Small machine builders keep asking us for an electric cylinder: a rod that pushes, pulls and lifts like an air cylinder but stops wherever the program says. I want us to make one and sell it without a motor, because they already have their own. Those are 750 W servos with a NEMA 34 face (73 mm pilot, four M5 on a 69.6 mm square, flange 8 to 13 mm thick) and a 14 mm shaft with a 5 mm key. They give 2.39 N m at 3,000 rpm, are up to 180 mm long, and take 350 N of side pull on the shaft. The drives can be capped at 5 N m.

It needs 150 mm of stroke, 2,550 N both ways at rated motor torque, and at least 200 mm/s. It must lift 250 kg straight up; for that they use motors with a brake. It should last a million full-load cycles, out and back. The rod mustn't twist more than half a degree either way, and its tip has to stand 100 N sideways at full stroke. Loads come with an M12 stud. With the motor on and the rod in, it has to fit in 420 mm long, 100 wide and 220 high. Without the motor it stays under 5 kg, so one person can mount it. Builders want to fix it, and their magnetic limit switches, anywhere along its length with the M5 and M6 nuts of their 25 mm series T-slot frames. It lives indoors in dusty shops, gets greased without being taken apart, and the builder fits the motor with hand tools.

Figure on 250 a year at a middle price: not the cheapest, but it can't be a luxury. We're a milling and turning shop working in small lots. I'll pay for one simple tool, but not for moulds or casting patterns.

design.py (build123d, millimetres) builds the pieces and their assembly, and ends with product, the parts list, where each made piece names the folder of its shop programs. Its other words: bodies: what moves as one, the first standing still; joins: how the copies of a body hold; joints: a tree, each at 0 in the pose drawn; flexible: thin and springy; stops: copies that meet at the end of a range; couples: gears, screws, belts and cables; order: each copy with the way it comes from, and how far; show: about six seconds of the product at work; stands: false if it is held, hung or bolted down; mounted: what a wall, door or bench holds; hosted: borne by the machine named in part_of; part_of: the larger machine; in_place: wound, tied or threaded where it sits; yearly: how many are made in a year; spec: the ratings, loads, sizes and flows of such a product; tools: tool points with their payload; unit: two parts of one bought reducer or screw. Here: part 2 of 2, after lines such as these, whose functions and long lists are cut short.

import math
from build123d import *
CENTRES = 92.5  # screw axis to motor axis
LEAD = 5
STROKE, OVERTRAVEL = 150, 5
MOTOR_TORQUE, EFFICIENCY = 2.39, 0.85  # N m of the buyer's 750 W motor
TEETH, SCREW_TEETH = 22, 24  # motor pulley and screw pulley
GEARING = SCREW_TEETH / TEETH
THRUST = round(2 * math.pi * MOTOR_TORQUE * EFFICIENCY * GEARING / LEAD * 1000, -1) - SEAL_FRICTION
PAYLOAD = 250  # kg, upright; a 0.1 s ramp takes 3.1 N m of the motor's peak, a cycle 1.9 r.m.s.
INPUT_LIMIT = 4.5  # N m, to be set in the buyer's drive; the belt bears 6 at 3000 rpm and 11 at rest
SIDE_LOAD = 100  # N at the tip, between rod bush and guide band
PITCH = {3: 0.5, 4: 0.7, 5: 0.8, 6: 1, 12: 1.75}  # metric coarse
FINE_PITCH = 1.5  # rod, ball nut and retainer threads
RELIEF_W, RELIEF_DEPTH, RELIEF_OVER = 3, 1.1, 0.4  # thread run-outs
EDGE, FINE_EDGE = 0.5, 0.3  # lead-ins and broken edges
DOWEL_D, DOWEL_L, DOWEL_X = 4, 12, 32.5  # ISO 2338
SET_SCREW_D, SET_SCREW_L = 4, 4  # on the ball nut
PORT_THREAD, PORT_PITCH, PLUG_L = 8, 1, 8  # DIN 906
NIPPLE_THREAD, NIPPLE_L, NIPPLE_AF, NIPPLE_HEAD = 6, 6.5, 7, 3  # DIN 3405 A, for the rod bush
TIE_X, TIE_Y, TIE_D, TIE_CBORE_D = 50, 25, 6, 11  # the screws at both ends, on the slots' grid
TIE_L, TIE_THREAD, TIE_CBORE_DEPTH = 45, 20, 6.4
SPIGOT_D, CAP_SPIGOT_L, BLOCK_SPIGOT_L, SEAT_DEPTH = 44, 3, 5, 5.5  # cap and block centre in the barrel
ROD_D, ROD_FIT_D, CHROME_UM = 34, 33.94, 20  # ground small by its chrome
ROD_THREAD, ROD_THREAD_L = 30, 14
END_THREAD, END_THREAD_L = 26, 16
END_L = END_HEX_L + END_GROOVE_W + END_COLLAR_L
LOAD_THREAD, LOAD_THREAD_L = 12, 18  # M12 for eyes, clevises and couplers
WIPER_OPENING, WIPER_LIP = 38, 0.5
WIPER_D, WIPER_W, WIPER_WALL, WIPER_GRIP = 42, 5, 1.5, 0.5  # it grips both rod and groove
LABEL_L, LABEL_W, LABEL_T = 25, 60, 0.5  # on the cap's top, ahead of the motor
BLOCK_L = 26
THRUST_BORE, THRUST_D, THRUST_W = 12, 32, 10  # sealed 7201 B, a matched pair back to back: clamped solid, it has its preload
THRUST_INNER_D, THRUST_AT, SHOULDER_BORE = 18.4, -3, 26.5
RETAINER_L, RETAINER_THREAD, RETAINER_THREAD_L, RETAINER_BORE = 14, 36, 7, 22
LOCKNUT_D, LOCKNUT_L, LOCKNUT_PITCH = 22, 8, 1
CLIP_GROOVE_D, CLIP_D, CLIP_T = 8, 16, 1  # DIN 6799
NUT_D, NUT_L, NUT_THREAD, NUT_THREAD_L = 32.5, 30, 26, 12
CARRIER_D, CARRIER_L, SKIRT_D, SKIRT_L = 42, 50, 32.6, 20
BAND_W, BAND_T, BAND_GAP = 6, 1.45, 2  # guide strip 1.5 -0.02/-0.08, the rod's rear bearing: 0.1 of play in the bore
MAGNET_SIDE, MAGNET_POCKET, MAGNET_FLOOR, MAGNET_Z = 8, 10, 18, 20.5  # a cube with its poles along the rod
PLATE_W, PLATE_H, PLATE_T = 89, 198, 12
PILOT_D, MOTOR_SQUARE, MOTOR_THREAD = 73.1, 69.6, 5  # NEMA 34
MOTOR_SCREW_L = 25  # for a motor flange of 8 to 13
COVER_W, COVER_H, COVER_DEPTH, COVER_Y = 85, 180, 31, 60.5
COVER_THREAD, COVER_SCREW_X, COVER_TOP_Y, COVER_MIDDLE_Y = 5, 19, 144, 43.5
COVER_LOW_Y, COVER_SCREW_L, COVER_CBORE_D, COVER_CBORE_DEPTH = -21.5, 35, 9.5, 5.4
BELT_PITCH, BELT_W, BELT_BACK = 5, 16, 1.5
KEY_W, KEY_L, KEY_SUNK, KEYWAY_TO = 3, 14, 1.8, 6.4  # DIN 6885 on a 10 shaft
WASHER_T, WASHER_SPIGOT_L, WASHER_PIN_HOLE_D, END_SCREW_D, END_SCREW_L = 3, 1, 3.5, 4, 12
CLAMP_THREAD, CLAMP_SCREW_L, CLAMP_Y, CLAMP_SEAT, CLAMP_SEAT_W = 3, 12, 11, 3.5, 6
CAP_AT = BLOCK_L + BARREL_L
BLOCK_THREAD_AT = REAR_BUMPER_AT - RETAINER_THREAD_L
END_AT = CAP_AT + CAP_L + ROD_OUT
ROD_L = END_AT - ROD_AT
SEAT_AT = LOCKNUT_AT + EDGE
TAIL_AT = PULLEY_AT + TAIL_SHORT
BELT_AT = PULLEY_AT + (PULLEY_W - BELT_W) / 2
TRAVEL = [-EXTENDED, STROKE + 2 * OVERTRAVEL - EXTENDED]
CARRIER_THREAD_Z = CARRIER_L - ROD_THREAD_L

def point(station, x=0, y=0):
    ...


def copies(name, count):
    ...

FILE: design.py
def thread(male, d, pitch, z_from, z_to):
    return {"male": male, "d": d, "pitch": pitch, "from": [0, 0, z_from], "to": [0, 0, z_to]}


def made(name, material, finish, *threads):
    piece = {"folder": name.lower().replace(" ", "_"), "material": material, "finish": finish}
    return {name: {**piece, "threads": list(threads)} if threads else piece}


def put(what, way=None, travel=0):
    step = {"put": what if isinstance(what, list) else [what]}
    return {**step, "from": way, "travel": travel} if way else step


FORWARD, BACK, RIGHT, LEFT, ABOVE = [0, -1, 0], [0, 1, 0], [1, 0, 0], [-1, 0, 0], [0, 0, 1]
ALUMINIUM, FREE_STEEL = "aluminium 6061-T6", "free-cutting steel 11SMnPb30"
BLACK = "black anodised"
BALL_SCREW = "rolled ball screw 16x5 C7 with machined ends and threaded-nose nut, Ca 10.5 kN"
THRUST_BEARING = "sealed angular contact ball bearing 7201 B 2RS 12x32x10, matched DB pair with light preload"
TURNS = [travel * 360 / LEAD * GEARING for travel in TRAVEL]

# The unit has no electrics: motor, encoder, brake and limit switches are the buyer's, with their own leads to the buyer's drive.
# The sealed thrust bearings are greased for life; ball nut and rod bush are greased from outside every 100 km.
# To fit a motor: clamp the pulley on its shaft, pass it through the opening, and start the four screws in their nuts with the cover still on.
# Then take the cover off, lay the belt on the screw pulley, tip the motor on its slack screws and slip the belt over its pulley's open end.
# Lever the motor up from a pad on the barrel until each strand carries 100 N and rings at 235 Hz, and tighten.
# A belt is changed the same way, with the motor on.
product = {
    "name": "Electric rod actuator, fold-back belt drive",
    "yearly": 250,
    "pieces": {
        **made("Barrel", "aluminium 6063-T6", "aluminium"),
        **made("Front cap", ALUMINIUM, "aluminium"),
        **made("Bearing block", ALUMINIUM, "aluminium", thread(False, RETAINER_THREAD, FINE_PITCH, BLOCK_L + BLOCK_SPIGOT_L, BLOCK_THREAD_AT)),
        **made("Motor plate", ALUMINIUM, "aluminium"),
        **made("Belt cover", ALUMINIUM, BLACK),
        **made("Slot nut", "mild steel S235", "blackened steel"),
        **made("Rod", "steel C45", "chrome", thread(True, ROD_THREAD, FINE_PITCH, -ROD_THREAD_L, -RELIEF_W),
               thread(False, END_THREAD, FINE_PITCH, ROD_L, ROD_L - END_THREAD_L - FINE_PITCH)),
        **made("Rod end", "steel C45", "blackened steel", thread(True, END_THREAD, FINE_PITCH, -END_THREAD_L, -RELIEF_W),
               thread(False, LOAD_THREAD, PITCH[LOAD_THREAD], END_L, END_L - LOAD_THREAD_L)),
        **made("Nut carrier", ALUMINIUM, "aluminium", thread(False, ROD_THREAD, FINE_PITCH, CARRIER_L, CARRIER_THREAD_Z),
               thread(False, NUT_THREAD, FINE_PITCH, SKIRT_L, CARRIER_THREAD_Z - RELIEF_W)),
        **made("Guide shoe", "acetal (POM)", "white plastic"),
        **made("Rod bush", "phosphor bronze", "bronze"),
        **made("Tip bush", "acetal (POM)", "white plastic"),
        **made("Bearing retainer", FREE_STEEL, "blackened steel", thread(True, RETAINER_THREAD, FINE_PITCH, 0, RETAINER_THREAD_L)),
        **made("Bearing spacer", FREE_STEEL, "blackened steel"),
        **made("Thrust collar", "steel C45", "blackened steel"),
        **made("Screw pulley", ALUMINIUM, BLACK),
        **made("Motor pulley", ALUMINIUM, BLACK),
        **made("Pulley flange", FREE_STEEL, "blackened steel"),
        **made("Pulley washer", FREE_STEEL, "blackened steel"),
        **made("Front bumper", "rubber NBR", "black rubber"),
        **made("Rear bumper", "rubber NBR", "black rubber"),
        "Ball screw": {"bought": BALL_SCREW, "material": "steel", "finish": "steel", "grams": 350,
                       "threads": [thread(True, THRUST_BORE, LOCKNUT_PITCH, SEAT_AT, THRUST_AT - EDGE),
                                   thread(False, END_SCREW_D, PITCH[END_SCREW_D], TAIL_AT, TAIL_AT + END_SCREW_L)]},
        "Ball nut": {"bought": BALL_SCREW, "material": "steel", "finish": "steel", "grams": 160,
                     "threads": [thread(True, NUT_THREAD, FINE_PITCH, NUT_L, NUT_L + NUT_THREAD_L)]},
        "Thrust bearing outer ring": {"bought": THRUST_BEARING, "material": "steel", "finish": "steel", "grams": 24},
        "Thrust bearing inner ring": {"bought": THRUST_BEARING, "material": "steel", "finish": "steel", "grams": 12},
        "Locknut": {"bought": "precision locknut M12x1 22x8 with radial locking screws", "material": "steel", "finish": "blackened steel", "grams": 15,
                    "threads": [thread(False, THRUST_BORE, LOCKNUT_PITCH, 0, LOCKNUT_L)]},
        "Key": {"bought": f"parallel key DIN 6885 A {KEY_W}x{KEY_W}x{KEY_L}", "material": "steel", "finish": "steel", "grams": 1},
        "Clip": {"bought": f"DIN6799 {CLIP_GROOVE_D}"},
        "Belt": {"bought": f"polyurethane timing belt {BELT_W} AT5/{2 * CENTRES + (TEETH + SCREW_TEETH) / 2 * BELT_PITCH:g}", "material": "TPU", "finish": "black rubber", "grams": 16},
        "Wiper": {"bought": f"polyurethane rod wiper {ROD_D}x{WIPER_D}x{WIPER_W}/{WIPER_W + WIPER_WALL + WIPER_LIP:g}", "material": "TPU", "finish": "#17708f rubber", "grams": 3},
        "Guide band": {"bought": f"PTFE-bronze guide strip {BAND_W}x1.5, cut to length", "material": "PTFE", "finish": "brown plastic", "grams": 3, "flexible": True},
        "Breather plug": {"bought": f"socket plug M{PORT_THREAD}x{PORT_PITCH} with sintered breather filter", "material": "brass", "finish": "brass", "grams": 2,
                          "threads": [thread(True, PORT_THREAD, PORT_PITCH, 0, -PLUG_L)]},
        "Grease nipple": {"bought": f"flush grease nipple DIN 3405 A M{NIPPLE_THREAD}", "material": "steel", "finish": "zinc steel", "grams": 2,
                          "threads": [thread(True, NIPPLE_THREAD, PITCH[NIPPLE_THREAD], 0, -NIPPLE_L)]},
        "Magnet": {"bought": f"neodymium cube magnet {MAGNET_SIDE} mm N42", "material": "neodymium", "finish": "nickel", "grams": 3.8},
        "Warning label": {"bought": f"self-adhesive aluminium sign {LABEL_W}x{LABEL_L}x{LABEL_T}, printed: upright load drops if the belt breaks; "
                                    "fence off the space below; prop the load before reaching in",
                          "material": "aluminium", "finish": "white plastic", "grams": 2},
        "Set screw": {"bought": f"ISO4026 M{SET_SCREW_D}x{SET_SCREW_L}"},
        "Dowel": {"bought": f"ISO2338 {DOWEL_D}x{DOWEL_L}"},
        "Cap screw": {"bought": f"ISO4762 M{TIE_D}x{TIE_L}", "finish": "stainless steel"},
        "Plate screw": {"bought": f"ISO4762 M{TIE_D}x{TIE_L}", "finish": "stainless steel"},
        "Cover screw": {"bought": f"ISO4762 M{COVER_THREAD}x{COVER_SCREW_L}", "finish": "blackened steel"},
        "Motor screw": {"bought": f"ISO4762 M{MOTOR_THREAD}x{MOTOR_SCREW_L}", "finish": "blackened steel"},
        "Clamp screw": {"bought": f"ISO4762 M{CLAMP_THREAD}x{CLAMP_SCREW_L}", "finish": "blackened steel"},
        "Pulley screw": {"bought": f"ISO4762 M{END_SCREW_D}x{END_SCREW_L}", "finish": "blackened steel"},
    },
    "bodies": {
        "frame": ["Bearing block-1"],
        "input": ["Motor pulley-1", "Clamp screw-1"],
        "screw": ["Ball screw-1", "Thrust collar-1", *copies("Thrust bearing inner ring", 2), "Bearing spacer-1", "Locknut-1", "Key-1", "Screw pulley-1",
                  "Pulley flange-1", "Pulley washer-1", "Pulley screw-1", "Tip bush-1", "Clip-1"],
        "rod": ["Ball nut-1", "Nut carrier-1", "Set screw-1", "Guide band-1", *copies("Guide shoe", 2), *copies("Magnet", 2),
                "Rod-1", "Front bumper-1", "Rod end-1"],
    },
    "joins": [
        ["Rod bush-1", "Front cap-1", "press"],
        *[[shoe, "Nut carrier-1", "press"] for shoe in copies("Guide shoe", 2)],
        ["Dowel-1", "Front cap-1", "press"],
        ["Dowel-2", "Motor plate-1", "press"],
        ["Dowel-3", "Motor plate-1", "press"],
        ["Dowel-4", "Bearing block-1", "press"],
        ["Dowel-5", "Bearing block-1", "press"],
        ["Rear bumper-1", "Bearing retainer-1", "glue"],
        ["Warning label-1", "Front cap-1", "glue"],
        ["Front bumper-1", "Nut carrier-1", "glue"],
        *[[magnet, "Nut carrier-1", "glue"] for magnet in copies("Magnet", 2)],
        # Threads that are screwed tight with threadlocker, and can be undone
        ["Bearing retainer-1", "Bearing block-1", "glue"],
        ["Ball nut-1", "Nut carrier-1", "glue"],
        ["Set screw-1", "Nut carrier-1", "glue"],
        ["Rod-1", "Nut carrier-1", "glue"],
        ["Rod end-1", "Rod-1", "glue"],
        ["Pulley screw-1", "Ball screw-1", "glue"],
    ],
    "joints": [
        # The motor pulley runs on the shaft and bearings of the buyer's motor alone
        {"name": "input", "type": "hinge", "on": "frame", "moves": "input", "at": point(BELT_AT + BELT_W / 2, 0, CENTRES), "axis": BACK, "range": TURNS, "hosted": True},
        {"name": "screw", "type": "hinge", "on": "frame", "moves": "screw", "at": point(THRUST_AT + THRUST_W), "axis": BACK},
        {"name": "stroke", "type": "slide", "on": "frame", "moves": "rod", "at": point(CAP_AT), "axis": FORWARD, "range": TRAVEL},
    ],
    # The payload is lifted along an upright rod, by a motor with a brake; across the rod only the side load is allowed
    "tools": [{"on": "Rod end-1", "at": point(END_AT + END_L), "payload_kg": PAYLOAD}],
    "stops": [
        {"joint": "stroke", "at": TRAVEL[0], "between": ["Ball nut-1", "Rear bumper-1"]},
        {"joint": "stroke", "at": TRAVEL[1], "between": ["Front bumper-1", "Front cap-1"]},
    ],
    "couples": [
        {"follows": "screw", "drive": "input", "between": ["Screw pulley-1", "Motor pulley-1"], "ratio": 1 / GEARING, "belt": "Belt-1"},
        {"follows": "stroke", "drive": "screw", "ratio": LEAD / 360, "between": ["Ball nut-1", "Ball screw-1"], "unit": True},
    ],
    "order": [
        put("Bearing block-1"),
        put("Dowel-4", FORWARD, 12),
        put("Dowel-5", BACK, 12),
        put(["Thrust bearing outer ring-1", "Thrust bearing inner ring-1"], FORWARD, 40),
        put(["Thrust bearing outer ring-2", "Thrust bearing inner ring-2"], FORWARD, 30),
        put("Bearing retainer-1", FORWARD, 20),
        put("Rear bumper-1", FORWARD, 10),
        put("Thrust collar-1", FORWARD, 25),
        put(["Ball screw-1", "Ball nut-1"], FORWARD, 75),
        put("Bearing spacer-1", BACK, 35),
        put("Locknut-1", BACK, 35),
        {"group": "carrier", "steps": [put("Nut carrier-1"), put(["Guide shoe-1", "Magnet-1"], RIGHT, 10), put(["Guide shoe-2", "Magnet-2"], LEFT, 10),
                                       {**put("Guide band-1"), "in_place": "wound"}]},
        put("@carrier", FORWARD, 210),  # tightened by its flats against those of the ball nut
        put("Set screw-1", ABOVE, 10),
        put("Tip bush-1", FORWARD, 25),
        put("Clip-1", LEFT, 20),
        put("Rod-1", FORWARD, 170),  # by its hook holes, against the carrier's flats
        put("Front bumper-1", FORWARD, 220),
        put("Rod end-1", FORWARD, 25),  # by its hexagon, against the hook holes
        put("Barrel-1", FORWARD, 320),
        put("Breather plug-1", LEFT, 15),
        {"group": "plate", "steps": [put("Motor plate-1"), put(["Dowel-2", "Dowel-3"], BACK, 12)]},
        put("@plate", BACK, 40),
        put(copies("Plate screw", 4), BACK, 55),
        {"group": "cap", "steps": [put("Front cap-1"), put("Rod bush-1", BACK, 35), put("Dowel-1", BACK, 12), put("Wiper-1", FORWARD, 12),
                                   put("Grease nipple-1", LEFT, 15), put("Warning label-1", ABOVE, 10)]},
        put("@cap", FORWARD, 90),
        put(copies("Cap screw", 4), FORWARD, 95),
        put("Pulley flange-1", BACK, 25),
        put("Key-1", RIGHT, 10),
        put("Screw pulley-1", BACK, 25),
        {"group": "input", "steps": [put("Motor pulley-1"), put("Clamp screw-1", LEFT, 25)]},
        put("@input", FORWARD, 45),  # on the shaft of the test stand's motor, and later of the buyer's
        put("Belt-1", BACK, 25),
        put("Pulley washer-1", BACK, 10),
        put("Pulley screw-1", BACK, 20),
        put(copies("Slot nut", 4), BACK, 10),
        put("Belt cover-1", BACK, 35),
        put(copies("Cover screw", 5), BACK, 45),
        put(copies("Motor screw", 4), FORWARD, 30),
    ],
    "show": [
        {"move": {"input": (TRAVEL[1] - OVERTRAVEL) * 360 / LEAD * GEARING}, "seconds": 2.5},
        {"move": {"input": (TRAVEL[0] + OVERTRAVEL) * 360 / LEAD * GEARING}, "seconds": 2.5},
        {"move": {"input": 0}, "seconds": 1},
    ],
    "part_of": "automation machine, whose builder fits the motor",
    "stands": False,
    "mounted": ["Barrel-1"],
    "spec": {
        "grams": 4400,
        "size": [PLATE_W, END_AT + END_L + PLATE_T + COVER_DEPTH, PLATE_H],
        "mates": [["Motor plate-1", "NEMA 34"], ["Rod end-1", f"M{LOAD_THREAD}"]],
        "work": [{"drive": "input", "by": "motor", "out": "stroke", "travel": STROKE, "newtons": THRUST, "rated": MOTOR_TORQUE * 1000}],
        "loads": [*[{"on": "Rod end-1", "newtons": newtons, "way": way, "at": point(END_AT + END_L)}
                    for newtons, way in ((THRUST, FORWARD), (THRUST, BACK), (SIDE_LOAD, RIGHT))],
                  {"joint": "input", "newton_metres": INPUT_LIMIT}],
    },
}
